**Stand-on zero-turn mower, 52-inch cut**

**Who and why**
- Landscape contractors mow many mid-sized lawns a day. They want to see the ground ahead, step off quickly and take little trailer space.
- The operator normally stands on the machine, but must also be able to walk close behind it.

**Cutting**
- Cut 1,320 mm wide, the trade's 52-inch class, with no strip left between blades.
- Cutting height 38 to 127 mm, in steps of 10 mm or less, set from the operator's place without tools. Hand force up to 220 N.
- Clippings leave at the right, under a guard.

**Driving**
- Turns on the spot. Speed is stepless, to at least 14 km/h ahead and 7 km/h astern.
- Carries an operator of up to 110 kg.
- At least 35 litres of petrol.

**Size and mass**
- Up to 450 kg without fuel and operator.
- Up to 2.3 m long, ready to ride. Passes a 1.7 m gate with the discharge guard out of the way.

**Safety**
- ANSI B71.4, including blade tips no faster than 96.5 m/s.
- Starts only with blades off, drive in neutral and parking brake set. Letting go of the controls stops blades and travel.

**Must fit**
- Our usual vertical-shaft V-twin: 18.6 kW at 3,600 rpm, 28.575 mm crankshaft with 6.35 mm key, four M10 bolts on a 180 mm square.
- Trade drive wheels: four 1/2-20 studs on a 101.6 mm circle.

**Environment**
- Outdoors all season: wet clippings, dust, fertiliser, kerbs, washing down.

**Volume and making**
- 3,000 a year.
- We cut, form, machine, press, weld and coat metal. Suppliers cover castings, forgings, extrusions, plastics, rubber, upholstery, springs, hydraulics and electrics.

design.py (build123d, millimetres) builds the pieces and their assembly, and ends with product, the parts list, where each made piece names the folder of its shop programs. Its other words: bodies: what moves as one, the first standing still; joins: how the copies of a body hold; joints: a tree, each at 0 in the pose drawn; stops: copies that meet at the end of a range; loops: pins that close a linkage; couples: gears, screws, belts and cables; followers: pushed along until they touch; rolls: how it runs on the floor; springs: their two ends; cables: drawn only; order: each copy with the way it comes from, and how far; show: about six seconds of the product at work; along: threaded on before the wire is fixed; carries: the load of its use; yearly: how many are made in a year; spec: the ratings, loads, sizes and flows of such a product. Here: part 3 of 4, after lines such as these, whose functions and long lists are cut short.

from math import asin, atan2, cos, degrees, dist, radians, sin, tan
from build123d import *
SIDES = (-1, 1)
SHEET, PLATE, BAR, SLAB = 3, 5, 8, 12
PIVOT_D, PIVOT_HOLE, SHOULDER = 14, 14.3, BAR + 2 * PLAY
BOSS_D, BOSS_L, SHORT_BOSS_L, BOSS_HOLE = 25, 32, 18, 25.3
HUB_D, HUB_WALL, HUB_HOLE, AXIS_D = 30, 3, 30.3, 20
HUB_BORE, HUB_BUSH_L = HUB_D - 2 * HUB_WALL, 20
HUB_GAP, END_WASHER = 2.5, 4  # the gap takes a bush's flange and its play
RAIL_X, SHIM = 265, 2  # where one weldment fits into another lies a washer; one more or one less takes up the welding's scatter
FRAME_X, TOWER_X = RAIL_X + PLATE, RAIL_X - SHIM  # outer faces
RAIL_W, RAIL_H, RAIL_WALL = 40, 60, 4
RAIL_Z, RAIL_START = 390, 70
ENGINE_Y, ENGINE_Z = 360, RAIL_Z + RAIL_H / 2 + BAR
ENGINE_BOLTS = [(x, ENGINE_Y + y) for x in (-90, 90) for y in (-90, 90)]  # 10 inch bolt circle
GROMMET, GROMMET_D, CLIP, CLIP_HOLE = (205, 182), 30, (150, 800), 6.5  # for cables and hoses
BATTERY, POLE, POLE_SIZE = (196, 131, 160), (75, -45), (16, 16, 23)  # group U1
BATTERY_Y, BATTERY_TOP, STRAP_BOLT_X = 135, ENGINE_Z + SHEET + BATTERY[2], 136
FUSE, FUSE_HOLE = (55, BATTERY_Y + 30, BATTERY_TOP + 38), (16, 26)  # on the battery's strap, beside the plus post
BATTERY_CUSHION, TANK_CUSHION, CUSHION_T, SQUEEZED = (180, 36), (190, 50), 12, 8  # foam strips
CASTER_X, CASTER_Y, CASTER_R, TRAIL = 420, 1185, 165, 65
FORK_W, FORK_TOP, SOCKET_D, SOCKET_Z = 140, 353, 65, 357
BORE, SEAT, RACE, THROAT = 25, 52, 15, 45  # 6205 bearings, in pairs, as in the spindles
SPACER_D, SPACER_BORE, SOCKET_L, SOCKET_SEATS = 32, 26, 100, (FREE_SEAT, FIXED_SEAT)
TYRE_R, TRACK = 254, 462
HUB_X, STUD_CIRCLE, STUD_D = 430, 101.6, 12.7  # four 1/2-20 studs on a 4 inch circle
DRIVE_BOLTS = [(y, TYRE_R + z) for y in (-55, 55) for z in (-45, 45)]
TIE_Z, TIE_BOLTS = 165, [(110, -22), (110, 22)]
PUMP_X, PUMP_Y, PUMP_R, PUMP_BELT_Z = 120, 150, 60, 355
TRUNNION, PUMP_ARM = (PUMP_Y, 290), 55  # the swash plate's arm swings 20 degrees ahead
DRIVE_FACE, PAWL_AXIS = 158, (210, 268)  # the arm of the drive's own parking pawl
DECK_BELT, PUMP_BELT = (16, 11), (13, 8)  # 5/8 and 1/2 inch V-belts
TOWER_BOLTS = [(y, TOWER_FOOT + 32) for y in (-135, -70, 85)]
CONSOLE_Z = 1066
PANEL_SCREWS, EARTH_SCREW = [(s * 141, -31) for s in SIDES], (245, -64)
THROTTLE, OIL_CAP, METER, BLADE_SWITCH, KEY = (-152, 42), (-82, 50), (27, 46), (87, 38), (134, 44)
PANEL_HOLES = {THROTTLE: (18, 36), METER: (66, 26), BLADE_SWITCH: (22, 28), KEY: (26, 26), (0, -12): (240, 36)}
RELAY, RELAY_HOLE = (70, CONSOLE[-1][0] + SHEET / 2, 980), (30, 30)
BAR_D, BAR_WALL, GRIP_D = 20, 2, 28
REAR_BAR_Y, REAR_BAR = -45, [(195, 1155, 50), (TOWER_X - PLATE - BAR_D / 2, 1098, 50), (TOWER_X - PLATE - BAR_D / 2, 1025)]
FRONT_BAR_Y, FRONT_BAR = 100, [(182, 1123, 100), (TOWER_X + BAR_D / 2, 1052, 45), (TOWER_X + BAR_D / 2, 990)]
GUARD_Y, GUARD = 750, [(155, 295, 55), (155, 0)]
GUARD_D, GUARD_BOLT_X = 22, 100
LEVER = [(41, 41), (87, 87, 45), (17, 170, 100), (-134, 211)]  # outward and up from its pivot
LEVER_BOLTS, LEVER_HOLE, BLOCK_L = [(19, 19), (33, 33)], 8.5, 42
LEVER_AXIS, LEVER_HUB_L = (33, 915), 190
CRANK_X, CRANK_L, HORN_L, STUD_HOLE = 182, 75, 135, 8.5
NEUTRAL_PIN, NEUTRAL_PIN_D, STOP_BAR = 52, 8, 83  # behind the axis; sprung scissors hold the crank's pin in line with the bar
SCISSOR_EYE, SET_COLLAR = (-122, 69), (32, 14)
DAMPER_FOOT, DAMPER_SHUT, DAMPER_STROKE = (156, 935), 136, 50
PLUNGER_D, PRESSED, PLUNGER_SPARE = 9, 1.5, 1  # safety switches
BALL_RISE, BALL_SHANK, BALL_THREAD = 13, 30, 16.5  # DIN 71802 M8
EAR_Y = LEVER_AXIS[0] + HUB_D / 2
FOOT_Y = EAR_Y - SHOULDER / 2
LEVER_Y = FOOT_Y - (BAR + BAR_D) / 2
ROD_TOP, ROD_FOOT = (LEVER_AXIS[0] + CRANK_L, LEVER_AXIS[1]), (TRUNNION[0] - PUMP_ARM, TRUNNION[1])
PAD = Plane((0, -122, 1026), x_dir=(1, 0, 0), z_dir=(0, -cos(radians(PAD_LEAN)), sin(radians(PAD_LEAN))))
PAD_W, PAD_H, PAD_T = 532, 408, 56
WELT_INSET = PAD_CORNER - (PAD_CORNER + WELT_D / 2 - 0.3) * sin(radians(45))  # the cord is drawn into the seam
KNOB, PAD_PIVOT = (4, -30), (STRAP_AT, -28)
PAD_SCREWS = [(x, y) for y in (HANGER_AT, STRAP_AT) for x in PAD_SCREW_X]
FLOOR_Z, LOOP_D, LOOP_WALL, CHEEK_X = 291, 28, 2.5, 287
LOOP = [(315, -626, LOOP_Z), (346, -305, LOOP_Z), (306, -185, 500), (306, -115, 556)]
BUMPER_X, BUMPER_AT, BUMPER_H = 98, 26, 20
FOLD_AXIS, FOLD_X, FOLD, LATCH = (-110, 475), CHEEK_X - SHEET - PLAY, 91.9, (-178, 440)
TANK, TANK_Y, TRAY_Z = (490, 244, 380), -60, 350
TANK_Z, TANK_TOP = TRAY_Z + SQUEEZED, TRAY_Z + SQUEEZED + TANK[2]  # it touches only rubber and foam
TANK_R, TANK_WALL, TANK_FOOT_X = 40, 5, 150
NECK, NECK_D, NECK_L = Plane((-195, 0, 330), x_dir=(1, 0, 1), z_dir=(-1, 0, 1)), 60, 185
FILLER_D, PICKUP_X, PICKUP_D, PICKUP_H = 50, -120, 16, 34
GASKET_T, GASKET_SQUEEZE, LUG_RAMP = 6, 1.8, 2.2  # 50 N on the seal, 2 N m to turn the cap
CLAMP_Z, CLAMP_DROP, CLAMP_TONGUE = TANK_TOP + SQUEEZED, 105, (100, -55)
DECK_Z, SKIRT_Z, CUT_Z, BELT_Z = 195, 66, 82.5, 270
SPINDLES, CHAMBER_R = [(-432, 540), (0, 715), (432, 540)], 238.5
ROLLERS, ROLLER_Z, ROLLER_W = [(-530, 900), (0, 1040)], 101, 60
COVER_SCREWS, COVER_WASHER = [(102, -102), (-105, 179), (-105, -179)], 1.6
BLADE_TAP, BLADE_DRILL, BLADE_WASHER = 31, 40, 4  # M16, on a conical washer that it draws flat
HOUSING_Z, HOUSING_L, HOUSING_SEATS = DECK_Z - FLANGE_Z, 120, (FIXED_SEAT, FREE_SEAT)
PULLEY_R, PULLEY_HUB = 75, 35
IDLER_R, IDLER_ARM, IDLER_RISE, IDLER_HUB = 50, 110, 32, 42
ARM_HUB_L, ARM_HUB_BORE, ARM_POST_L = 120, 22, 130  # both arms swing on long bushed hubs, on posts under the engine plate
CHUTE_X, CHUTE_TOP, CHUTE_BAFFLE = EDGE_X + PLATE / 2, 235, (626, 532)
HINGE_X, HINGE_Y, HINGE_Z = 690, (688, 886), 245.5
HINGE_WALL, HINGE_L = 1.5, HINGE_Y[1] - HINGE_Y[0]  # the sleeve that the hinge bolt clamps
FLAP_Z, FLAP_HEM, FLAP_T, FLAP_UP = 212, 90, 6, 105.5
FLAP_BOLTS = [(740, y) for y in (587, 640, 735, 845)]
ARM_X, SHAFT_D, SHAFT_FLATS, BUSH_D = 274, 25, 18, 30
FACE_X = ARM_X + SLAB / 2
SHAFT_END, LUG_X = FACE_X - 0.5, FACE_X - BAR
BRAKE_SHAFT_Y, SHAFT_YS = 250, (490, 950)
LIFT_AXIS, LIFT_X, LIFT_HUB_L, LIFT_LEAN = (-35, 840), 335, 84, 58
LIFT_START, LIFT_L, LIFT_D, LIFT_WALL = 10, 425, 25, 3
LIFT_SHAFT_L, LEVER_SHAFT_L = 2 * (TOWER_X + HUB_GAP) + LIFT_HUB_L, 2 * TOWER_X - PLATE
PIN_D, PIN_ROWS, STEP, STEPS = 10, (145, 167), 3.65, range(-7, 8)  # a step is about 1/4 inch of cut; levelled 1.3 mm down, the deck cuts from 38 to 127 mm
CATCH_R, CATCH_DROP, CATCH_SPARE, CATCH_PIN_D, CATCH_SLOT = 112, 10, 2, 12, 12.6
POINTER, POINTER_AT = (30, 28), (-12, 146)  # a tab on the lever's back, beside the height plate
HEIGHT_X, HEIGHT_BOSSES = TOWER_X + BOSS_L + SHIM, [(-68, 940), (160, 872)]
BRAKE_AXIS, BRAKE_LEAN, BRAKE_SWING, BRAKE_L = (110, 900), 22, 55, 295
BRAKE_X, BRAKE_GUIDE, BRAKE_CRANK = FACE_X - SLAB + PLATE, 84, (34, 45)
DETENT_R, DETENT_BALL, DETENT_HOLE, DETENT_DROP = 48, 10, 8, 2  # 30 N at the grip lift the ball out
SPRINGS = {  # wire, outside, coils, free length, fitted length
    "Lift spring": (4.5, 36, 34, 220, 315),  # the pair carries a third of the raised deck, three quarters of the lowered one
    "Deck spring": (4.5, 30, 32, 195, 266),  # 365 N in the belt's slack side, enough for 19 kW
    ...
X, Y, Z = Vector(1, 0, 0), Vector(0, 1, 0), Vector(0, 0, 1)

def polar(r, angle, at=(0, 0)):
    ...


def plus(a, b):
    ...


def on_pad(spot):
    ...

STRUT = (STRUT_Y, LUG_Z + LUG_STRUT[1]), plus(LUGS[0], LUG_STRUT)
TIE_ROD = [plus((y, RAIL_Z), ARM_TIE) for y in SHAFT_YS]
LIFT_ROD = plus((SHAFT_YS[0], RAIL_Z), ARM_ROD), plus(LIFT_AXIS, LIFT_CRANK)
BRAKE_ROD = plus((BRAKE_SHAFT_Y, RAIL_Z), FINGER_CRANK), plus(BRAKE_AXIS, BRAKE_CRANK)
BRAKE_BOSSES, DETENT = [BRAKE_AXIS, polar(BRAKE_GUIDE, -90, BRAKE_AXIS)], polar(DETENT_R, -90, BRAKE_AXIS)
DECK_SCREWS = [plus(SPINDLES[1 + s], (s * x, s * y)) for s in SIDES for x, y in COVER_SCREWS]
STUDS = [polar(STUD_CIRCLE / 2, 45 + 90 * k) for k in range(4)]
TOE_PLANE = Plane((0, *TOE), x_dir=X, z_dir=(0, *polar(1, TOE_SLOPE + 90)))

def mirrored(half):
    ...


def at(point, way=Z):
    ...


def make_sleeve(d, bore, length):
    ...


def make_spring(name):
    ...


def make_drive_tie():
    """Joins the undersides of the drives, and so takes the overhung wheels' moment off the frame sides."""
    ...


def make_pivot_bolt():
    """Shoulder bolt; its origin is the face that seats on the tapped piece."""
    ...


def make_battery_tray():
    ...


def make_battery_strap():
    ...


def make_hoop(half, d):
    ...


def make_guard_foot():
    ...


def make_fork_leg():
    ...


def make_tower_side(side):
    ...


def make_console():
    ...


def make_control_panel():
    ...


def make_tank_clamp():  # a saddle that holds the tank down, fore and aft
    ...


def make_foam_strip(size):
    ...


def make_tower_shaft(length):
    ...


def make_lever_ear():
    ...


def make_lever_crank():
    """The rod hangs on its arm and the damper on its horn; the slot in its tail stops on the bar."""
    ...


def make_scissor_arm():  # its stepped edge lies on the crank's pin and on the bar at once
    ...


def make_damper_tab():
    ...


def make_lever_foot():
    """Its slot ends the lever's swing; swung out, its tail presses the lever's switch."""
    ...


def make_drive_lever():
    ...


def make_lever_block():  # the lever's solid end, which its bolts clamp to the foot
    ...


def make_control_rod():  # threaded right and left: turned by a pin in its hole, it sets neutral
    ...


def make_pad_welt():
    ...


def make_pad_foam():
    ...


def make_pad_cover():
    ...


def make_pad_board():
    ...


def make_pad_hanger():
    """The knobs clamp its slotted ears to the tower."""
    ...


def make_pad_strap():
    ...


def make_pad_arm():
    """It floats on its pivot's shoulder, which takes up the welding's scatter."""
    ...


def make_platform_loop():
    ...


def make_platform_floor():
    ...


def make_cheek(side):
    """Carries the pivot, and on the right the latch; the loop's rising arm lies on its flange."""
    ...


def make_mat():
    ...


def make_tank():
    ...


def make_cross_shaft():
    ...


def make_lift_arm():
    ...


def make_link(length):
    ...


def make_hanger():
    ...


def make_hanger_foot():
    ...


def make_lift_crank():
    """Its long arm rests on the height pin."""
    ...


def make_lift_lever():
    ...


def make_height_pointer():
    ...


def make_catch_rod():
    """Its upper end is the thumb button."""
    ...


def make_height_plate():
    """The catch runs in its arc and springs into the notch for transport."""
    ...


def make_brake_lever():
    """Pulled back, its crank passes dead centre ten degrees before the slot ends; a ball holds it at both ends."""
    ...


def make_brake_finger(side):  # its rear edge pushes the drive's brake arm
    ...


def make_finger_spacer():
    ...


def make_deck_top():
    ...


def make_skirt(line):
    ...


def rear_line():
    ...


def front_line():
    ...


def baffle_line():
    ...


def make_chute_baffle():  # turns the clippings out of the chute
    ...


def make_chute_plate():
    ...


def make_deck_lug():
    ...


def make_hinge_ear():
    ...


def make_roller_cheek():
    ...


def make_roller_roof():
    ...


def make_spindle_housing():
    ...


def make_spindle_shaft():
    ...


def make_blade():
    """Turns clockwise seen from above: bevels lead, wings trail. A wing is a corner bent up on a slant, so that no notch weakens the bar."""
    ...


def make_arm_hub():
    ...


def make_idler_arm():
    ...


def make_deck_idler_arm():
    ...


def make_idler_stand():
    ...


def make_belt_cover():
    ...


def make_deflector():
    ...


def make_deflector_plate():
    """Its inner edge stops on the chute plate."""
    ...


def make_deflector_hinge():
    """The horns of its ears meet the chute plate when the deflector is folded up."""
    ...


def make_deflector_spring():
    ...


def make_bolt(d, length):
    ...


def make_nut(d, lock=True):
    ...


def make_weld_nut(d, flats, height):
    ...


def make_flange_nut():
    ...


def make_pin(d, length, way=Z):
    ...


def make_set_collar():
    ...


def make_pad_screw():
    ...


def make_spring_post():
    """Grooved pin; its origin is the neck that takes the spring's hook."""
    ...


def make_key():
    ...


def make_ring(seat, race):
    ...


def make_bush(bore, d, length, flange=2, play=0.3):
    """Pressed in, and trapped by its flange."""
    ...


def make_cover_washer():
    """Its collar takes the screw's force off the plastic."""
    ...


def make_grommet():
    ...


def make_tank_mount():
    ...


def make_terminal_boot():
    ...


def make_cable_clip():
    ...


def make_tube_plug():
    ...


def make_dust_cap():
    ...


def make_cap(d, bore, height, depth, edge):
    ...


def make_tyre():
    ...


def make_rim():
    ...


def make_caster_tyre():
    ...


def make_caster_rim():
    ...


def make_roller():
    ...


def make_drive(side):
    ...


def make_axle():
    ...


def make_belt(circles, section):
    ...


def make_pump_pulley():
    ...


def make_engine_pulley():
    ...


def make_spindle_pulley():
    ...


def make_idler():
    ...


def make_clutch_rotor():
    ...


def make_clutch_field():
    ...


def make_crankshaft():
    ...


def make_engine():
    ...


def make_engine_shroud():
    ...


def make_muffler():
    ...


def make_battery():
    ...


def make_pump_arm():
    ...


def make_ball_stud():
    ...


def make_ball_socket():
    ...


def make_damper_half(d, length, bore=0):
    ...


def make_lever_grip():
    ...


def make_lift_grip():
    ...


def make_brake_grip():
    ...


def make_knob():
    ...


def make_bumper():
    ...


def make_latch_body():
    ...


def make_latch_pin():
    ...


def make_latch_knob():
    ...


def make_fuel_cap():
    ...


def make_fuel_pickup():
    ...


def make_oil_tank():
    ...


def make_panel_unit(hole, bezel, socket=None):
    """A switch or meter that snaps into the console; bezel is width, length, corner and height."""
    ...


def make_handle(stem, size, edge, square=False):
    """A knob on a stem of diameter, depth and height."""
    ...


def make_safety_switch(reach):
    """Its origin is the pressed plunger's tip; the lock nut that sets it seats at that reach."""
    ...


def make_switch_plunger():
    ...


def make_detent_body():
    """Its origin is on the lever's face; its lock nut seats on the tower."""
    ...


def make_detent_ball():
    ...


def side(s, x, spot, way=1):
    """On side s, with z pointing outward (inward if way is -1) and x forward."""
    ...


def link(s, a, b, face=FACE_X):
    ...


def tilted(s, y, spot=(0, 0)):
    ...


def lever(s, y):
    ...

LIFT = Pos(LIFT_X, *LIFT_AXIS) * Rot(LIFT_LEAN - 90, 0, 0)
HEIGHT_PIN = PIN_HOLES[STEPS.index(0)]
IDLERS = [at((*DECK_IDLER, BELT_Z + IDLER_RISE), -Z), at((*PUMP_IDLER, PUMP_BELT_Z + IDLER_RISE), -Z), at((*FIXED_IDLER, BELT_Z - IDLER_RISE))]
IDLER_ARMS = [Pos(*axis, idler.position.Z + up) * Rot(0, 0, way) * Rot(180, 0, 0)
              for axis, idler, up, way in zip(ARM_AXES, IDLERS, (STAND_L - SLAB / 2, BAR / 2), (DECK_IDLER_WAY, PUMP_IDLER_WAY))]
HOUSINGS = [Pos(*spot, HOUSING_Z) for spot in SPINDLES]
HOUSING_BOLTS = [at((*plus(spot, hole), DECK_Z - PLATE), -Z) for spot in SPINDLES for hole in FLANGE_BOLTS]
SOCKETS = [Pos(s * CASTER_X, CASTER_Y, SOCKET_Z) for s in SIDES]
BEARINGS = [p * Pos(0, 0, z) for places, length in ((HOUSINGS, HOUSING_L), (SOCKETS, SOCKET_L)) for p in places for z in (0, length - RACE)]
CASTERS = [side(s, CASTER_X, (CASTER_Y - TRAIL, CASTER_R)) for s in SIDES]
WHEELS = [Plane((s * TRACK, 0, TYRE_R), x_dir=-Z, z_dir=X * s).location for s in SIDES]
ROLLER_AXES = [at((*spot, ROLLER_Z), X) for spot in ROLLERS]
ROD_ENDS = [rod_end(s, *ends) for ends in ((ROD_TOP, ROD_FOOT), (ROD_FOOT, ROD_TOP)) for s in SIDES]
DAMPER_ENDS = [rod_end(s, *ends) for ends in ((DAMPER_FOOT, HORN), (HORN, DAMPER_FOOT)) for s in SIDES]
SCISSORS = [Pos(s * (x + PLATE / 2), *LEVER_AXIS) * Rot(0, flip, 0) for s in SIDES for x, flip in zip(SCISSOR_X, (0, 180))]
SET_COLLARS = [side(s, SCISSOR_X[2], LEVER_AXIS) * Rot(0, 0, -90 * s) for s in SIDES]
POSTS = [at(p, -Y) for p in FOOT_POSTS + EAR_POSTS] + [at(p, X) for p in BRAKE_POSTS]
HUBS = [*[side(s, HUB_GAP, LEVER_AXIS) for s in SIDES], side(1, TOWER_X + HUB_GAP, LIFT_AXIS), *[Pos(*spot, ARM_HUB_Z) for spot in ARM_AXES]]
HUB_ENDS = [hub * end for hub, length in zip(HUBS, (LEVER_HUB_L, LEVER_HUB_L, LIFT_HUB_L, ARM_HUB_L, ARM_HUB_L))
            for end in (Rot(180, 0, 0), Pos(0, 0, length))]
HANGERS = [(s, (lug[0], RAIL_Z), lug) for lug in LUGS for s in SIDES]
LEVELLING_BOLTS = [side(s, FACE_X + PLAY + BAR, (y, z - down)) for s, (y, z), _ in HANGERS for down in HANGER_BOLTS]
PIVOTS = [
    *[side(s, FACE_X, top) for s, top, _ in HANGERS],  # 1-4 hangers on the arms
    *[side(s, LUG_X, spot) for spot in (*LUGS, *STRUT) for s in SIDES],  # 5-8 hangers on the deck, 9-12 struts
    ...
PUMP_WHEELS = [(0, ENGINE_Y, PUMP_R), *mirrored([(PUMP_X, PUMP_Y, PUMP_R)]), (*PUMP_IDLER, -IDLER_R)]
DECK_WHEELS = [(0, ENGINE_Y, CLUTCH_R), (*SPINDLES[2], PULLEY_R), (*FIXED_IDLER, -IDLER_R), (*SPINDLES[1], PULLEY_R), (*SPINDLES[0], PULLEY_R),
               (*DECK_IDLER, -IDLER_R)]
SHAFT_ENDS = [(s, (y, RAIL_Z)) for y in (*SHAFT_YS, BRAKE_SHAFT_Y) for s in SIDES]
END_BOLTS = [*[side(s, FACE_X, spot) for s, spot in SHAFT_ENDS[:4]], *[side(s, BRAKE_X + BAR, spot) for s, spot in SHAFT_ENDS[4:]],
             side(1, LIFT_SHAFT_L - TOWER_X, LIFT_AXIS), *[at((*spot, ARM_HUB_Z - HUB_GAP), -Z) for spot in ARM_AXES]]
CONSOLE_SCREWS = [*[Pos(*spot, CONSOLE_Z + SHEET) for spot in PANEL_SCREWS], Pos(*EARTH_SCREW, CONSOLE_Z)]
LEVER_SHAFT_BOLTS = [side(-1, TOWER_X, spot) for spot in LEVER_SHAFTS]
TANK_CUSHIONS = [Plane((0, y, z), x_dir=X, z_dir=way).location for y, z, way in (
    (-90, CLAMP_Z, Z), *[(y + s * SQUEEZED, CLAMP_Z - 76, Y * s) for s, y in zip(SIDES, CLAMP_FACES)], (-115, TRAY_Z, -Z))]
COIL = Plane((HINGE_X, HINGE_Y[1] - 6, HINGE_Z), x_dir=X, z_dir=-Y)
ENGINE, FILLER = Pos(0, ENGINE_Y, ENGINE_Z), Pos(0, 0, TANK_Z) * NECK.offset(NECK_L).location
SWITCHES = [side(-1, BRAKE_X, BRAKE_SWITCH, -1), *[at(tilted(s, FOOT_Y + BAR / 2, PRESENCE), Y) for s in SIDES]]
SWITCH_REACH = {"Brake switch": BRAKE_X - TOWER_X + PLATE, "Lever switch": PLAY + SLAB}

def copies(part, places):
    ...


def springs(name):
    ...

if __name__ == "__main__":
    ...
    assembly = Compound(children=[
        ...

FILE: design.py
        *copies(make_fork_leg(), [Pos(s * CASTER_X + t * (FORK_W + BAR) / 2, CASTER_Y) for s in SIDES for t in SIDES]),  # Fork leg
        *copies(make_dust_cap(), [p * Pos(0, 0, SOCKET_L) for p in SOCKETS]),  # Dust cap
        *copies(make_caster_tyre(), CASTERS),  # Caster tyre
        *copies(make_caster_rim(), CASTERS),  # Caster rim

        *copies(make_sleeve(20, 12.3, FORK_W), [p * Pos(0, 0, -FORK_W / 2) for p in CASTERS]),  # Caster sleeve
        *copies(make_bolt(12, 180), [p * Pos(0, 0, FORK_W / 2 + BAR) for p in CASTERS]),  # Caster bolt
        *copies(make_nut(12), [p * at((0, 0, -FORK_W / 2 - BAR), -Z) for p in CASTERS]),  # Caster nut

        Pos() * make_drive(-1),  # Left drive
        Pos() * make_drive(1),  # Right drive
        *copies(make_bolt(10, 20), [side(s, FRAME_X, spot) for s in SIDES for spot in DRIVE_BOLTS]),  # Drive bolt, thread lock
        Pos(0, 0, TIE_Z) * make_drive_tie(),  # Drive tie
        *copies(make_bolt(10, 20), [at((*spot, TIE_Z - PLATE), -Z) for spot in mirrored(TIE_BOLTS)]),  # Drive bolt, thread lock
        *copies(make_pump_pulley(), [Pos(s * PUMP_X, PUMP_Y, PUMP_BELT_Z) for s in SIDES]),  # Pump pulley

        *copies(make_pump_arm(), [side(s, CRANK_X + BAR / 2, TRUNNION) for s in SIDES]),  # Pump arm
        *copies(make_pump_arm(), [side(s, CRANK_X + BAR / 2, PAWL_AXIS) * Rot(0, 0, -90 * s) for s in SIDES]),  # Brake arm
        *copies(make_axle(), [p * Pos(0, 0, HUB_X - TRACK) for p in WHEELS]),  # Axle
        *copies(make_rim(), WHEELS),  # Rim
        *copies(make_tyre(), WHEELS),  # Tyre
        *copies(make_nut(STUD_D, False), [p * Pos(*stud, HUB_X - TRACK + PLATE) for p in WHEELS for stud in STUDS]),  # Lug nut

        ENGINE * make_engine(),  # Engine
        ENGINE * make_engine_shroud(),  # Engine shroud
        ENGINE * make_muffler(),  # Muffler
        ENGINE * make_crankshaft(),  # Crankshaft
        *copies(make_bolt(10, 30), [at((*spot, ENGINE_Z - BAR), -Z) for spot in ENGINE_BOLTS]),  # Engine bolt, thread lock
        Pos(0, ENGINE_Y, PUMP_BELT_Z) * make_engine_pulley(),  # Engine pulley
        Pos(0, ENGINE_Y, BELT_Z) * make_clutch_rotor(),  # Clutch rotor
        Pos(0, ENGINE_Y, BELT_Z) * make_clutch_field(),  # Clutch field
        at((0, ENGINE_Y, BELT_Z - 10), -Z) * make_bolt(11.11, 38.1),  # Clutch bolt
        Pos(0, 0, PUMP_BELT_Z) * make_belt(PUMP_WHEELS, PUMP_BELT),  # Pump belt

        Pos(0, 0, BELT_Z) * make_belt(DECK_WHEELS, DECK_BELT),  # Deck belt
        *copies(make_tower_shaft(ARM_POST_L), END_BOLTS[7:]),  # Arm post
        *copies(make_arm_hub(), HUBS[3:]),  # Arm hub
        *copies(make_bush(AXIS_D, HUB_BORE, HUB_BUSH_L, play=0.1), HUB_ENDS[6:]),  # Arm bush
        IDLER_ARMS[0] * make_deck_idler_arm(),  # Deck idler arm
        IDLER_ARMS[1] * make_idler_arm(),  # Idler arm
        *copies(make_idler_stand(), IDLERS[::2]),  # Idler stand
        *copies(make_sleeve(22, 10.2, IDLER_HUB), IDLERS),  # Idler hub
        *copies(make_idler(), [p * Pos(0, 0, IDLER_RISE) for p in IDLERS]),  # Idler
        *copies(make_bolt(10, 65), [p * Pos(0, 0, IDLER_HUB) for p in IDLERS]),  # Idler bolt, thread lock
        IDLERS[1] * at((0, 0, -BAR), -Z) * make_nut(10),  # Idler nut
        Pos(0, GUARD_Y, ENGINE_Z) * make_guard_foot(),  # Guard foot
        Pos(0, GUARD_Y, ENGINE_Z + BAR) * make_hoop(GUARD, GUARD_D),  # Guard hoop
        Pos(0, BATTERY_Y, ENGINE_Z) * make_battery_tray(),  # Battery tray
        Pos(0, BATTERY_Y, ENGINE_Z + SHEET) * make_battery(),  # Battery
        Pos(0, BATTERY_Y, ENGINE_Z) * make_battery_strap(),  # Battery strap
        Pos(0, BATTERY_Y, BATTERY_TOP + SQUEEZED) * make_foam_strip(BATTERY_CUSHION),  # Battery cushion
        Pos(POLE[0], BATTERY_Y + POLE[1], BATTERY_TOP) * make_terminal_boot(),  # Terminal boot
        Pos(FUSE) * Rot(-90, 0, 0) * make_panel_unit(FUSE_HOLE, (22, 32, 3, 10)),  # Fuse
        *copies(make_bolt(8, 16), [Pos(s * GUARD_BOLT_X, GUARD_Y, ENGINE_Z + BAR) for s in SIDES]),  # Plate bolt, thread lock
        *copies(make_bolt(8, 16), [Pos(s * STRAP_BOLT_X, BATTERY_Y, ENGINE_Z + SHEET) for s in SIDES]),  # Plate bolt, thread lock
        *copies(make_grommet(), [Pos(*spot, ENGINE_Z) for spot in mirrored([GROMMET])]),  # Grommet
        *copies(make_cable_clip(), [side(s, TOWER_X - PLATE, CLIP, -1) for s in SIDES]),  # Cable clip
        *copies(make_tank_mount(), [Pos(s * TANK_FOOT_X, 0, TRAY_Z) for s in SIDES]),  # Tank mount
        Pos(0, 0, TANK_Z) * make_tank(),  # Fuel tank
        FILLER * make_fuel_cap(),  # Fuel cap
        FILLER * Pos(0, 0, -GASKET_SQUEEZE) * make_sleeve(NECK_D + 10, 54, GASKET_T),  # Cap gasket
        Pos(PICKUP_X, 0, TANK_TOP) * make_fuel_pickup(),  # Fuel pickup
        Pos(PICKUP_X, 0, TANK_TOP + PICKUP_H) * make_handle((8, 8, 1), (9, 32, 12), 2),  # Fuel tap

        Pos(PLATE / 2 - TOWER_X, 0) * make_tower_side(-1),  # Left tower side
        Pos(TOWER_X - PLATE / 2, 0) * make_tower_side(1),  # Right tower side
        *copies(make_bolt(10, 20), [side(s, FRAME_X, spot) for s in SIDES for spot in TOWER_BOLTS]),  # Tower bolt, thread lock
        *copies(make_weld_nut(10, 17, 8), [side(s, TOWER_X - PLATE, spot, -1) for s in SIDES for spot in (*TOWER_BOLTS, on_pad(KNOB))]),  # Tower nut
        Pos(0, 0, CLAMP_Z) * make_tank_clamp(),  # Tank clamp
        *copies(make_foam_strip(TANK_CUSHION), TANK_CUSHIONS),  # Tank cushion
        Pos() * make_console(),  # Console
        Pos(0, 0, CONSOLE_Z) * make_control_panel(),  # Control panel
        *copies(make_bolt(6, 12), CONSOLE_SCREWS),  # Panel screw, thread lock
        *copies(make_weld_nut(6, 11, 5), [at((*spot, CONSOLE_Z - SHEET), -Z) for spot in (*PANEL_SCREWS, EARTH_SCREW)]),  # Panel nut
        Pos(0, REAR_BAR_Y) * make_hoop(REAR_BAR, BAR_D),  # Rear bar
        Pos(0, FRONT_BAR_Y) * make_hoop(FRONT_BAR, BAR_D),  # Front bar
        Pos(*KEY, CONSOLE_Z) * make_panel_unit(PANEL_HOLES[KEY], (44, 44, 21, 5), (8.2, 8.2, 25)),  # Key switch
        Pos(*KEY, CONSOLE_Z) * make_handle((8, 19, 6), (22, 9, 20), 3),  # Key
        Pos(*BLADE_SWITCH, CONSOLE_Z) * make_panel_unit(PANEL_HOLES[BLADE_SWITCH], (28, 34, 3, 2), (8.2, 8.2, 25)),  # Blade switch
        Pos(*BLADE_SWITCH, CONSOLE_Z) * make_handle((8, 22, 2), (20, 22, 12), 4, True),  # Blade knob
        Pos(*THROTTLE, CONSOLE_Z) * make_panel_unit(PANEL_HOLES[THROTTLE], (24, 44, 4, 2), (6.2, 30, 30)),  # Throttle
        Pos(*THROTTLE, CONSOLE_Z) * make_handle((6, 24, 8), (15, 15, 26), 5),  # Throttle lever
        Pos(*METER, CONSOLE_Z) * make_panel_unit(PANEL_HOLES[METER], (76, 34, 4, 4), (50, 16, 1)),  # Hour meter
        Pos(*OIL_CAP, CONSOLE_Z - SHEET) * make_oil_tank(),  # Oil tank
        Pos(*OIL_CAP, CONSOLE_Z) * make_sleeve(42, 32, 6),  # Oil tank nut
        Pos(*OIL_CAP, CONSOLE_Z + 8) * make_cap(45, 32, 13, 9, 3),  # Oil cap
        Pos(RELAY) * Rot(-90, 0, 0) * make_panel_unit(RELAY_HOLE, (34, 34, 3, 28)),  # Blade relay
        SWITCHES[0] * make_safety_switch(SWITCH_REACH["Brake switch"]),  # Brake switch
        *copies(make_safety_switch(SWITCH_REACH["Lever switch"]), SWITCHES[1:]),  # Lever switch
        *copies(make_switch_plunger(), [SWITCHES[0] * Pos(0, 0, -PRESSED), *SWITCHES[1:]]),  # Switch plunger

        *copies(make_tower_shaft(LEVER_SHAFT_L), [p * Pos(0, 0, -PLATE) for p in LEVER_SHAFT_BOLTS]),  # Lever shaft
        *copies(make_sleeve(HUB_D, HUB_BORE, LEVER_HUB_L), HUBS[:2]),  # Lever hub
        *copies(make_bush(AXIS_D, HUB_BORE, HUB_BUSH_L), HUB_ENDS[:6]),  # Hub bush
        *copies(make_lever_crank(), [Pos(s * CRANK_X, *LEVER_AXIS) for s in SIDES]),  # Lever crank
        *copies(make_lever_ear(), [lever(s, EAR_Y + SLAB / 2) for s in SIDES]),  # Lever ear
        *copies(make_lever_foot(), [lever(s, FOOT_Y) for s in SIDES]),  # Lever foot
        *copies(make_drive_lever(), [lever(s, LEVER_Y) for s in SIDES]),  # Drive lever
        *copies(make_lever_block(), [lever(s, LEVER_Y) * Pos(LEVER[0][0], 0, LEVER[0][1]) * Rot(0, 225, 0) for s in SIDES]),  # Lever block
        *copies(make_lever_grip(), [lever(s, LEVER_Y) for s in SIDES]),  # Lever grip
        *copies(make_bolt(8, 30), [at(tilted(s, LEVER_Y - BAR_D / 2, spot), -Y) for s in SIDES for spot in LEVER_BOLTS]),  # Lever bolt, thread lock
        *copies(make_pin(NEUTRAL_PIN_D, 30), [side(s, CRANK_X - BAR / 2, plus(LEVER_AXIS, (-NEUTRAL_PIN, 0))) for s in SIDES]),  # Neutral pin
        *copies(make_scissor_arm(), SCISSORS),  # Scissor arm
        *copies(make_set_collar(), SET_COLLARS),  # Shaft collar
        *copies(make_pin(6, 8, -Z), [p * at((AXIS_D / 2 + 8, 0, SET_COLLAR[1] / 2), X) for p in SET_COLLARS]),  # Collar screw, thread lock
        *copies(make_damper_tab(), [Pos(s * CRANK_X, *DAMPER_FOOT) for s in SIDES]),  # Damper tab
        *copies(make_damper_half(18, DAMPER_SHUT - 42, 6.1), DAMPER_ENDS[:2]),  # Damper tube
        *copies(make_damper_half(6, DAMPER_SHUT - 46), DAMPER_ENDS[2:]),  # Damper rod
        *copies(make_ball_stud(), DAMPER_ENDS),  # Damper stud
        *copies(make_ball_stud(), ROD_ENDS[:2]),  # Ball stud
        *copies(make_ball_socket(), ROD_ENDS[:2]),  # Ball socket
        *copies(make_nut(8, False), [p * at((BALL_SHANK, 0, 0), X) for p in ROD_ENDS[:2]]),  # Jam nut
        *copies(make_ball_stud(), ROD_ENDS[2:]),  # Pump stud
        *copies(make_ball_socket(), ROD_ENDS[2:]),  # Pump socket
        *copies(make_nut(8, False), [p * at((BALL_SHANK, 0, 0), X) for p in ROD_ENDS[2:]]),  # Pump jam nut
        *copies(make_flange_nut(), [p * at((0, 0, -BALL_RISE - BAR), -Z) for p in ROD_ENDS + DAMPER_ENDS]),  # Stud nut
        *copies(make_control_rod(), [p * at((dist(ROD_TOP, ROD_FOOT) / 2, 0, 0), X) for p in ROD_ENDS[:2]]),  # Control rod

        PAD.location * make_pad_board(),  # Pad board
        PAD.location * make_pad_foam(),  # Pad foam
        PAD.location * make_pad_cover(),  # Pad cover
        *copies(make_pad_welt(), [PAD.location * Pos(s * (PAD_W / 2 - WELT_INSET), 0) for s in SIDES]),  # Pad welt
        PAD.location * make_pad_hanger(),  # Pad hanger
        PAD.location * make_pad_strap(),  # Pad strap
        *copies(make_pad_screw(), [PAD.location * at((*spot, -SHEET), -Z) for spot in PAD_SCREWS]),  # Pad screw
        *copies(make_pad_arm(), [Pos(0, *on_pad(PAD_PIVOT)) * Rot(0, 90 - 90 * s, 0) for s in SIDES]),  # Pad arm
        *copies(make_knob(), [side(s, RAIL_X + SHEET, on_pad(KNOB)) for s in SIDES]),  # Knob

        Pos() * make_platform_loop(),  # Platform loop
        *copies(make_tube_plug(), [at(end, Vector(end) - knee) for end, knee in zip(mirrored(LOOP[3:]), mirrored(LOOP[2:3]))]),  # Tube plug
        Pos() * make_platform_floor(),  # Platform floor
        Pos() * make_cheek(-1),  # Left cheek
        Pos() * make_cheek(1),  # Right cheek
        Pos(0, 0, FLOOR_Z) * make_mat(),  # Mat
        *copies(make_bush(PIVOT_D, 18, PLATE, SHEET, 0.2), [side(s, CHEEK_X, FOLD_AXIS, -1) for s in SIDES]),  # Platform bush
        *copies(make_bumper(), [TOE_PLANE.location * at((s * BUMPER_X, BUMPER_AT, -PLATE / 2), -Z) for s in SIDES]),  # Bumper
        *copies(make_nut(8), [TOE_PLANE.location * Pos(s * BUMPER_X, BUMPER_AT, PLATE / 2) for s in SIDES]),  # Bumper nut
        side(1, CHEEK_X + PLATE, LATCH) * make_latch_body(),  # Latch body
        side(1, CHEEK_X + PLATE, LATCH) * make_latch_pin(),  # Latch pin
        side(1, CHEEK_X + PLATE, LATCH) * make_latch_knob(),  # Latch knob

        *copies(make_cross_shaft(), [Pos(0, y, RAIL_Z) for y in (*SHAFT_YS, BRAKE_SHAFT_Y)]),  # Cross shaft
        *copies(make_bush(SHAFT_D, BUSH_D, RAIL_W), [side(s, RAIL_X, spot) for s, spot in SHAFT_ENDS]),  # Shaft bush
        *copies(make_lift_arm(), [Pos(s * ARM_X, *spot) for s, spot in SHAFT_ENDS[:4]]),  # Lift arm
        *copies(make_sleeve(28, 10.5, END_WASHER), END_BOLTS),  # End washer
        *copies(make_bolt(10, 20), [p * Pos(0, 0, END_WASHER) for p in END_BOLTS] + LEVER_SHAFT_BOLTS),  # End bolt, thread lock
        *copies(make_hanger(), [link(*hanger) for hanger in HANGERS]),  # Hanger

        *copies(make_hanger_foot(), [link(*hanger, LUG_X) for hanger in HANGERS]),  # Hanger foot
        *copies(make_bolt(8, 16), LEVELLING_BOLTS),  # Plate bolt, thread lock
        *copies(make_link(dist(*STRUT)), [link(s, *STRUT, LUG_X) for s in SIDES]),  # Strut
        link(1, *TIE_ROD) * make_link(dist(*TIE_ROD)),  # Tie rod
        link(1, *LIFT_ROD) * make_link(dist(*LIFT_ROD)),  # Lift rod
        END_BOLTS[6] * make_tower_shaft(LIFT_SHAFT_L),  # Lift shaft
        HUBS[2] * make_sleeve(HUB_D, HUB_BORE, LIFT_HUB_L),  # Lift hub
        Pos(ARM_X, *LIFT_AXIS) * make_lift_crank(),  # Lift crank
        LIFT * make_lift_lever(),  # Lift lever
        LIFT * Pos(POINTER_AT[0], -LIFT_D / 2, POINTER_AT[1]) * make_height_pointer(),  # Height pointer
        LIFT * Pos(0, 0, LIFT_L) * make_lift_grip(),  # Lift grip
        LIFT * Pos(0, 0, CATCH_R) * make_catch_rod(),  # Catch rod
        LIFT * at((12, 0, CATCH_R), -X) * make_sleeve(CATCH_PIN_D, 7.5, 50),  # Catch pin
        LIFT * Pos(0, 0, HUB_D / 2) * make_spring("Catch spring"),  # Catch spring

        Pos(HEIGHT_X, 0) * make_height_plate(),  # Height plate
        *copies(make_bolt(10, 20), [side(1, HEIGHT_X + BAR, spot) for spot in HEIGHT_BOSSES]),  # Height plate bolt, thread lock
        side(1, HEIGHT_X + BAR, HEIGHT_PIN) * make_handle((PIN_D, 55, 0), (20, 20, 18), 4),  # Height pin
        Pos(-BRAKE_X - BAR / 2, *BRAKE_AXIS) * make_brake_lever(),  # Brake lever
        Pos(-BRAKE_X - BAR / 2, *polar(BRAKE_L, BRAKE_LEAN, BRAKE_AXIS)) * Rot(BRAKE_LEAN - 90, 0, 0) * make_brake_grip(),  # Brake grip
        side(-1, BRAKE_X, DETENT, -1) * make_detent_body(),  # Detent body
        side(-1, BRAKE_X + DETENT_DROP - DETENT_BALL / 2, DETENT, -1) * make_detent_ball(),  # Detent ball
        link(-1, *BRAKE_ROD, BRAKE_X + SHORT_BOSS_L) * make_link(dist(*BRAKE_ROD)),  # Brake rod
        Pos(-BRAKE_X - BAR / 2, BRAKE_SHAFT_Y, RAIL_Z) * make_brake_finger(-1),  # Left brake finger
        Pos(BRAKE_X + BAR / 2, BRAKE_SHAFT_Y, RAIL_Z) * make_brake_finger(1),  # Right brake finger
        *copies(make_finger_spacer(), [side(s, BRAKE_X, spot) for s, spot in SHAFT_ENDS[4:]]),  # Finger spacer
        *copies(make_pivot_bolt(), PIVOTS),  # Pivot bolt, thread lock
        *copies(make_spring_post(), POSTS),  # Spring post
        *springs("Lift spring"),  # Lift spring
        *springs("Deck spring"),  # Deck spring
        *springs("Pump spring"),  # Pump spring
        *springs("Neutral spring"),  # Neutral spring
        *springs("Return spring"),  # Return spring

        Pos(0, 0, DECK_Z) * make_deck_top(),  # Deck top
        Pos(0, 0, SKIRT_Z) * make_skirt(rear_line()),  # Rear skirt
        Pos(0, 0, SKIRT_Z) * make_skirt(front_line()),  # Front skirt
        *copies(make_skirt(baffle_line()), [Pos(*spot, SKIRT_Z) * Rot(0, 0, way) for spot, way in zip(SPINDLES, (113, 270))]),  # Baffle
        Pos(CHUTE_X, 0) * make_chute_plate(),  # Chute plate
        Pos(*CHUTE_BAFFLE, DECK_Z - PLATE) * make_chute_baffle(),  # Chute baffle
        Pos(*CHUTE_BAFFLE, DECK_Z) * make_bolt(8, 20),  # Baffle bolt
        at((*CHUTE_BAFFLE, DECK_Z - 2 * PLATE), -Z) * make_nut(8),  # Baffle nut
        *copies(make_deck_lug(), [Pos(s * (LUG_X - SLAB / 2), *lug) for s, _, lug in HANGERS]),  # Deck lug
        *copies(make_hinge_ear(), [Pos(HINGE_X, y + s * PLATE / 2, HINGE_Z) for s, y in zip(SIDES, HINGE_Y)]),  # Hinge ear
        *copies(make_roller_cheek(), [Pos(x + s * (ROLLER_W + PLATE) / 2, y, ROLLER_Z) for x, y in ROLLERS for s in SIDES]),  # Roller cheek
        *copies(make_roller_roof(), [Pos(*spot, ROLLER_Z) for spot in ROLLERS]),  # Roller roof
        *copies(make_roller(), ROLLER_AXES),  # Roller
        *copies(make_sleeve(17, 12.3, ROLLER_W), [p * Pos(0, 0, -ROLLER_W / 2) for p in ROLLER_AXES]),  # Roller sleeve
        *copies(make_bolt(12, 90), [p * Pos(0, 0, ROLLER_W / 2 + PLATE) for p in ROLLER_AXES]),  # Roller bolt
        *copies(make_nut(12), [p * at((0, 0, -ROLLER_W / 2 - PLATE), -Z) for p in ROLLER_AXES]),  # Roller nut
        *copies(make_spindle_housing(), HOUSINGS),  # Spindle housing
        *copies(make_bolt(10, 20), HOUSING_BOLTS),  # Housing bolt, thread lock
        *copies(make_spindle_shaft(), HOUSINGS),  # Spindle shaft
        *copies(make_ring(SEAT, 33.7), BEARINGS),  # Outer ring
        *copies(make_ring(BORE, 33.6), BEARINGS),  # Inner ring
        *copies(make_sleeve(SPACER_D, SPACER_BORE, HOUSING_L - 2 * RACE), [p * Pos(0, 0, RACE) for p in HOUSINGS]),  # Spindle spacer
        *copies(make_sleeve(SPACER_D, SPACER_BORE, SOCKET_L - 2 * RACE), [p * Pos(0, 0, RACE) for p in SOCKETS]),  # Bearing spacer
        *copies(make_key(), HOUSINGS),  # Pulley key
        *copies(make_spindle_pulley(), [p * Pos(0, 0, HOUSING_L) for p in HOUSINGS]),  # Spindle pulley
        *copies(make_nut(20), [p * Pos(0, 0, HOUSING_L + PULLEY_HUB) for p in HOUSINGS] + [p * Pos(0, 0, SOCKET_L) for p in SOCKETS]),  # Shaft nut
        *copies(make_blade(), [Pos(*spot, CUT_Z) for spot in SPINDLES]),  # Blade
        *copies(make_sleeve(39, 17, BLADE_WASHER), [at((*spot, CUT_Z), -Z) for spot in SPINDLES]),  # Blade spring washer
        *copies(make_bolt(16, 35), [at((*spot, CUT_Z - BLADE_WASHER), -Z) for spot in SPINDLES]),  # Blade bolt
        *copies(make_belt_cover(), [Pos(*SPINDLES[1 + s], DECK_Z) * Rot(0, 0, 90 - 90 * s) for s in SIDES]),  # Belt cover
        *copies(make_cover_washer(), [Pos(*spot, DECK_Z + SHEET) for spot in DECK_SCREWS]),  # Cover washer
        *copies(make_bolt(5, 10), [Pos(*spot, DECK_Z + SHEET + COVER_WASHER) for spot in DECK_SCREWS]),  # Cover screw, thread lock
        Pos() * make_deflector(),  # Deflector
        Pos() * make_deflector_plate(),  # Deflector plate
        Pos(HINGE_X, 0, HINGE_Z) * make_deflector_hinge(),  # Deflector hinge
        *copies(make_sleeve(24, 8.4, 2), [at((*spot, FLAP_Z - FLAP_T), -Z) for spot in FLAP_BOLTS]),  # Deflector washer
        *copies(make_bolt(8, 30), [at((*spot, FLAP_Z - FLAP_T - 2), -Z) for spot in FLAP_BOLTS]),  # Deflector bolt
        *copies(make_nut(8), [Pos(x, y, FLAP_Z + PLATE + SHEET * (y > HINGE_Y[0])) for x, y in FLAP_BOLTS]),  # Deflector nut
        at((HINGE_X, HINGE_Y[0], HINGE_Z), Y) * make_sleeve(PIVOT_D, PIVOT_D - 2 * HINGE_WALL, HINGE_L),  # Hinge sleeve
        at((HINGE_X, HINGE_Y[0] - PLATE, HINGE_Z), -Y) * make_bolt(10, 220),  # Hinge bolt
        at((HINGE_X, HINGE_Y[1] + PLATE, HINGE_Z), Y) * make_nut(10),  # Hinge nut
        COIL.location * make_deflector_spring(),  # Deflector spring
    ])


LOCKED = {name: f"{name}, thread lock" for name in (  # every screw in a tapped hole, but for the blades', which tighten as they run
    "Pivot bolt", "End bolt", "Idler bolt", "Lever bolt", "Plate bolt", "Housing bolt", "Drive bolt", "Engine bolt", "Tower bolt",
    "Height plate bolt", "Panel screw", "Cover screw", "Collar screw", "Counterweight bolt")}


def named(text):
    """"Rail 1-2, Boss 3, Console" gives Rail-1, Rail-2, Boss-3 and Console-1."""
    found = []
    for item in text.split(", "):
        name, _, span = (item if item[-1].isdigit() else item + " 1").rpartition(" ")
        ends = span.split("-")
        found += [f"{LOCKED.get(name, name)}-{k}" for k in range(int(ends[0]), int(ends[-1]) + 1)]
    return found


def made(names, material, finish):
    return {n: {"folder": n.lower().replace(" ", "_"), "material": material, "finish": finish} for n in names.split(", ")}


def standard(names, size, **more):
    return {n: {"bought": size, **more} for n in names.split(", ")}


def unit(what, *parts):
    """A bought unit; each part is name, material, finish, grams."""
    return {name: {"bought": what, "material": material, "finish": finish, "grams": grams} for name, material, finish, grams in parts}


def thread(d, start, way, length, male=False, pitch=None):
    pitch = pitch or {6: 1, 8: 1.25, 10: 1.5, 16: 2, 20: 2.5, 11.11: 1.27, STUD_D: 1.27}[d]
    return {"male": male, "d": d, "pitch": pitch, "from": Vector(start), "to": Vector(start) + way * length}


def across(d, spots):
    return [thread(d, (-SLAB / 2, *spot), X, SLAB) for spot in spots]


def join(how, *pairs):
    """Each pair "A: B" joins the copies one to one, or a single A to every B."""
    lists = [[named(half) for half in pair.split(": ")] for pair in pairs]
    return [[a[k * len(a) // len(b)], other, how] for a, b in lists for k, other in enumerate(b)]


def joint(moves, on, point, axis=X, kind="hinge", **more):
    return {"name": moves, "type": kind, "on": on, "moves": moves, "at": point, "axis": axis, **more}


def loop(a, b, point):
    return {"between": [a, b], "at": point, "axis": X}


def pin(s, spot, face=FACE_X):
    return s * (face + SHOULDER / 2), *spot


def put(text, way=Z, travel=60):
    """One step for each item, all from the same way."""
    return [{"put": [item] if item[0] == "@" else named(item), "from": way, "travel": travel} for item in text.split(", ")]


def thread_in(text, *path):
    return [{"put": step["put"], "path": path} for step in put(text)]


def together(text, way=Z, travel=60):
    return [{"put": named(text), "from": way, "travel": travel}]


def group(name, *steps):
    return [{"group": name, "steps": sum(steps, [])}]


def tensioner(k, arm, *last):
    steps = put(f"Arm hub {k}, {arm}, Arm bush {2 * k}", Z, 120) + put(f"Arm bush {2 * k - 1}", -Z) + together(f"Idler hub {k}, Idler {k}", -Z)
    steps += put(f"Idler bolt {k}", -Z, 70)
    return group(f"tensioner {k}", steps, *last) + put(f"@tensioner {k}, End washer {7 + k}, End bolt {7 + k}", -Z, 180)


def on(point, way, body="frame"):
    return [body, Vector(point), Vector(way)]


def under(spot, shift=0):
    """A terminal on the front of a unit in the console."""
    return on((spot[0] + shift, spot[1] + PANEL_HOLES[spot][1] / 2 - 0.2, CONSOLE_Z - 28), Y)


def lead(d, finish, start, *rest):
    """From one terminal, past any waypoints, to another."""
    body, point, way = rest[-1]
    return {"d": d, "finish": finish, "through": [start, *rest[:-1], [body, point, -way]]}


RED, BLACK, ZINC, RUBBER, PLASTIC = "#a3161c paint", "black paint", "zinc steel", "black rubber", "black plastic"
S235, S355, STEEL, ALLOY = "mild steel S235", "structural steel S355", "steel", "aluminium"
PIECES = {
    **made("Frame side, Rail, Front beam, Counterweight, Engine plate, Engine rib, Tank tray, Clutch stop, Spring anchor, Boss, Caster socket, Drive tie, "
           "Fork crown, Fork leg, Left tower side, Right tower side, Lift shaft, Pad arm, Platform floor, Left cheek, Right cheek, "
           "Lift arm, Lift crank, Height plate, Deck top, Rear skirt, Front skirt, Baffle, "
           "Chute plate, Chute baffle, Deck lug, Hinge ear, Roller cheek, Deflector plate, Rear bar, Front bar, Platform loop, "
           "Lift hub, Lift lever, Height pointer, Latch ramp, Arm post, Arm hub, Idler arm, Deck idler arm, Idler stand, Damper tab", S355, RED),
    "Deck stop": made("Clutch stop", S355, RED)["Clutch stop"],
    **made("Console, Control panel, Battery tray, Tank clamp, Roller roof, Deflector hinge", S235, RED),
    **made("Battery strap, Pad hanger, Catch rod", S235, BLACK),
    **made("Drive lever, Lever block, Lever foot, Brake lever, Left brake finger, Right brake finger, Short boss, Pad strap, "
           "Guard hoop, Guard foot", S355, BLACK),
    **made("Lever shaft, Lever hub, Lever ear, Lever crank, Control rod, Cross shaft, Hanger, Strut, Tie rod, Lift rod, Brake rod, "
           "Scissor arm, Hanger foot, Finger spacer, Bearing spacer, Spindle spacer, Hinge sleeve", S355, ZINC),
    **made("Caster stem", "steel C45", RED),
    **made("Pivot bolt", "bolt steel 23MnB4", ZINC),
    **made("Spindle shaft", "steel C45", ZINC),
    **made("Spindle housing", "cast iron", BLACK),
    **made("Blade", "alloy steel 42CrMo4", BLACK),
    **made(", ".join([*SPRINGS, "Deflector spring"]), "spring steel", BLACK),
    **made("Mat, Deflector", "rubber EPDM", "#3c3e42 rubber"),
    **made("Belt cover", "PP", PLASTIC),
    **made("Fuel tank", "HDPE", "#e4d6b4 plastic"),
    **made("Pad foam, Tank cushion, Battery cushion", "foam", "dark grey foam"),
    **made("Pad cover", "fabric", "black fabric"),
    **made("Pad board", "plywood", BLACK),
    **standard("Cover screw", "ISO4017 M5x10"),
    **standard("Panel screw", "ISO4017 M6x12"),
    **standard("Plate bolt", "ISO4017 M8x16"),
    **standard("Baffle bolt", "ISO4017 M8x20"),
    **standard("Lever bolt, Deflector bolt", "ISO4017 M8x30"),
    **standard("Drive bolt, Tower bolt, Housing bolt, End bolt, Height plate bolt", "ISO4017 M10x20"),
    **standard("Engine bolt", "ISO4017 M10x30"),
    **standard("Counterweight bolt", "ISO4017 M10x50"),
    **standard("Idler bolt", "ISO4017 M10x65"),
    **standard("Hinge bolt", "ISO4017 M10x220"),
    **standard("Roller bolt", "ISO4017 M12x90"),
    **standard("Caster bolt", "ISO4017 M12x180"),
    **standard("Blade bolt", "ISO4017 M16x35"),
    **standard("Collar screw", "ISO4026 M6x8"),
    **standard("Shim washer", "ISO7089 M10"),
    **standard("Jam nut", "ISO4032 M8"),
    **standard("Deflector nut, Baffle nut", "ISO7040 M8"),
    **standard("Bumper nut", "ISO7040 M8", finish="blackened steel"),
    **standard("Hinge nut, Idler nut", "ISO7040 M10"),
    **standard("Roller nut, Caster nut", "ISO7040 M12"),
    **standard("Shaft nut", "ISO7040 M20"),
    **standard("Pad screw", "TAPPING 4.8x13"),
    **unit("hardened spring pin ISO 8752 12 x 50", ("Catch pin", "spring steel", ZINC, 27)),
    **unit("sealed ball bearing 6205-2RS C3", ("Inner ring", STEEL, STEEL, 40), ("Outer ring", STEEL, STEEL, 90)),
    **unit("V-twin petrol engine 747 cc, 18.6 kW at 3600 rpm, injected, with 12 V starter, alternator and muffler",
           ("Engine", ALLOY, ALLOY, 50000), ("Crankshaft", STEEL, STEEL, 1250), ("Engine shroud", "PA6", PLASTIC, 4500),
           ("Muffler", STEEL, "blackened steel", 4500)),
    **unit("hydrostatic wheel drive 12 cc, 167 rpm out for 3600 in, with sprung parking pawl, fan, pulley and hub",
           ("Left drive", ALLOY, ALLOY, 18000), ("Right drive", ALLOY, ALLOY, 18000), ("Pump pulley", STEEL, BLACK, 900),
           ("Pump arm", STEEL, ZINC, 150), ("Brake arm", STEEL, ZINC, 150), ("Axle", STEEL, ZINC, 2500)),
    **unit("electric blade clutch and brake 12 V 50 W, 270 N m", ("Clutch field", STEEL, BLACK, 2000), ("Clutch rotor", STEEL, ZINC, 5000)),
    **unit("wheel 20 x 10.00-10, turf tread, 4 on 4 inch", ("Tyre", "rubber NR", RUBBER, 8500), ("Rim", STEEL, "grey paint", 5000)),
    **unit("caster wheel 13 x 5.00-6 with bearings", ("Caster tyre", "rubber NR", RUBBER, 3200), ("Caster rim", STEEL, "grey paint", 1800),
           ("Caster sleeve", STEEL, ZINC, 210)),
    **unit("flat idler pulley 100 x 32 with bearing", ("Idler", STEEL, ZINC, 450), ("Idler hub", STEEL, ZINC, 100)),
    **unit("V-pulley 120 A, 1-1/8 inch keyed bore", ("Engine pulley", STEEL, ZINC, 900)),
    **unit("V-pulley 150 B, 25 keyed bore", ("Spindle pulley", STEEL, BLACK, 1100)),
    **unit("V-belt 1/2 inch, aramid cord", ("Pump belt", "rubber CR", RUBBER, 120)),
    **unit("V-belt 5/8 inch, aramid cord", ("Deck belt", "rubber CR", RUBBER, 520)),
    **unit("lead-acid battery 12 V 28 Ah, group U1", ("Battery", "PP", PLASTIC, 8500)),
    **unit("key switch 12 V 20 A, off-run-start, with detents and a separate start contact", ("Key switch", "PA6", PLASTIC, 60),
           ("Key", "PA6", PLASTIC, 10)),
    **unit("push-pull switch 12 V 10 A, one changeover and one break contact, with detents", ("Blade switch", "PA6", PLASTIC, 40),
           ("Blade knob", "PA6", "yellow plastic", 8)),
    **unit("throttle control with friction lever and cable", ("Throttle", "PA6", PLASTIC, 60), ("Throttle lever", "PA6", PLASTIC, 20)),
    **unit("hour meter 12 V 0.1 W", ("Hour meter", "PA6", PLASTIC, 50)),
    **unit("blade fuse 20 A in a snap-in holder", ("Fuse", "PA6", PLASTIC, 15)),
    **unit("sealed relay 12 V 30 A with coil diode, in a snap-in socket", ("Blade relay", "PA6", PLASTIC, 50)),
    **unit("battery terminal boot", ("Terminal boot", "rubber EPDM", "red rubber", 8)),
    **unit("ball plunger switch M12, changeover, trips at 0.5 mm, 12 V 10 A", ("Brake switch", STEEL, ZINC, 38),
           ("Lever switch", STEEL, ZINC, 38), ("Switch plunger", STEEL, STEEL, 7)),
    **unit("oil expansion tank 0.5 l", ("Oil tank", "HDPE", "white plastic", 90)),
    **unit("panel nut M32 x 2", ("Oil tank nut", "PA6", PLASTIC, 4)),
    **unit("breather cap M32 x 2", ("Oil cap", "PA6", PLASTIC, 12)),
    **unit("vented bayonet fuel cap 60 with a closed-cell NBR sponge gasket", ("Fuel cap", "PA6", "dark grey plastic", 70),
           ("Cap gasket", "foam", RUBBER, 3)),
    **unit("rubber cup mount 60 x 8 for a 45 hole", ("Tank mount", "rubber NBR", RUBBER, 22)),
    **unit("fuel pickup with NBR grommet, strainer and shut-off tap", ("Fuel pickup", "rubber NBR", RUBBER, 40),
           ("Fuel tap", "acetal (POM)", PLASTIC, 5)),
    **unit("angle ball joint DIN 71802 M8", ("Ball stud", STEEL, ZINC, 15), ("Ball socket", STEEL, ZINC, 35)),
    **unit("angle ball joint DIN 71802 M8, socket threaded left-hand", ("Pump stud", STEEL, ZINC, 15), ("Pump socket", STEEL, ZINC, 35)),
    **unit("hexagon nut ISO 4032 M8, left-hand", ("Pump jam nut", STEEL, ZINC, 5)),
    **unit("serrated flange nut DIN 6923 M8", ("Stud nut", STEEL, ZINC, 7)),
    **unit(f"oil damper, {DAMPER_STROKE} stroke, 150 N at 0.1 m/s both ways, with M8 ball ends", ("Damper tube", STEEL, BLACK, 110),
           ("Damper rod", STEEL, ZINC, 40), ("Damper stud", STEEL, ZINC, 15)),
    **unit("sprung ball plunger M16 x 1.5 with lock nut, ball 10, 68 to 142 N", ("Detent body", STEEL, ZINC, 45), ("Detent ball", STEEL, STEEL, 4)),
    **unit("shaft collar DIN 705 A 20", ("Shaft collar", STEEL, ZINC, 52)),
    **unit("grooved pin ISO 8740 8 x 30", ("Neutral pin", STEEL, ZINC, 12)),

    **unit("spring index plunger M16 x 1.5, pin 10", ("Latch body", STEEL, ZINC, 60), ("Latch pin", STEEL, ZINC, 35),
           ("Latch knob", "PA6", PLASTIC, 12)),
    **unit("rubber bumper 40 x 20, M8 stud", ("Bumper", "rubber EPDM", RUBBER, 45)),
    **unit("clamping knob 52 with M10 stud", ("Knob", "PA6-GF30", PLASTIC, 60)),
    **unit("covered welt cord 4 mm", ("Pad welt", "fabric", "black fabric", 5)),
    **unit("foam grip for 20 tube", ("Lever grip", "foam", RUBBER, 25)),
    **unit("rubber grip for 25 tube", ("Lift grip", "rubber EPDM", RUBBER, 55)),
    **unit("flat grip for 22 x 8 bar", ("Brake grip", "TPE", RUBBER, 50)),
    **unit("ball detent pin 10 x 45 grip, with lanyard", ("Height pin", STEEL, ZINC, 60)),
    **unit("anti-scalp roller 100 x 59 with spanner bush", ("Roller", "HDPE", PLASTIC, 220), ("Roller sleeve", STEEL, ZINC, 50)),
    **unit("dust cap 65", ("Dust cap", "TPE", "grey plastic", 25)),
    **unit("flanged bush 20 x 24 x 20", ("Hub bush", "acetal (POM)", PLASTIC, 5)),
    **unit("oil-filled flanged bush 20 x 24 x 20", ("Arm bush", "sintered bronze", "bronze", 25)),
    **unit("flanged bush 25 x 30 x 40", ("Shaft bush", "acetal (POM)", PLASTIC, 17)),
    **unit("flanged bush 14 x 18 x 5", ("Platform bush", "sintered bronze", "bronze", 9)),
    **unit("grooved spring pin DIN 1469 6 x 30", ("Spring post", STEEL, ZINC, 6)),
    **unit("parallel key DIN 6885 A 8 x 7 x 25", ("Pulley key", STEEL, STEEL, 10)),
    **unit("heavy hardened washer DIN 6340 10.5", ("End washer", STEEL, ZINC, 16)),
    **unit("conical spring washer DIN 6796 16", ("Blade spring washer", "spring steel", "blackened steel", 30)),
    **unit("large washer ISO 7093 8", ("Deflector washer", STEEL, ZINC, 6)),
    **unit("flanged compression limiter M5 x 3", ("Cover washer", STEEL, ZINC, 3)),
    **unit("ribbed tube plug 28", ("Tube plug", "TPE", PLASTIC, 6)),
    **unit("weld nut DIN 929 M10", ("Tower nut", STEEL, RED, 10)),
    **unit("weld nut DIN 929 M6", ("Panel nut", STEEL, RED, 3)),
    **unit("push-mount cable clip 26", ("Cable clip", "PA6", PLASTIC, 4)),
    **unit("cable grommet 30", ("Grommet", "rubber NBR", RUBBER, 4)),
    **unit("wheel nut 1/2-20", ("Lug nut", STEEL, ZINC, 22)),
    **unit("hexagon bolt 7/16-20 x 1-1/2 inch, thread lock", ("Clutch bolt", STEEL, ZINC, 40)),
}
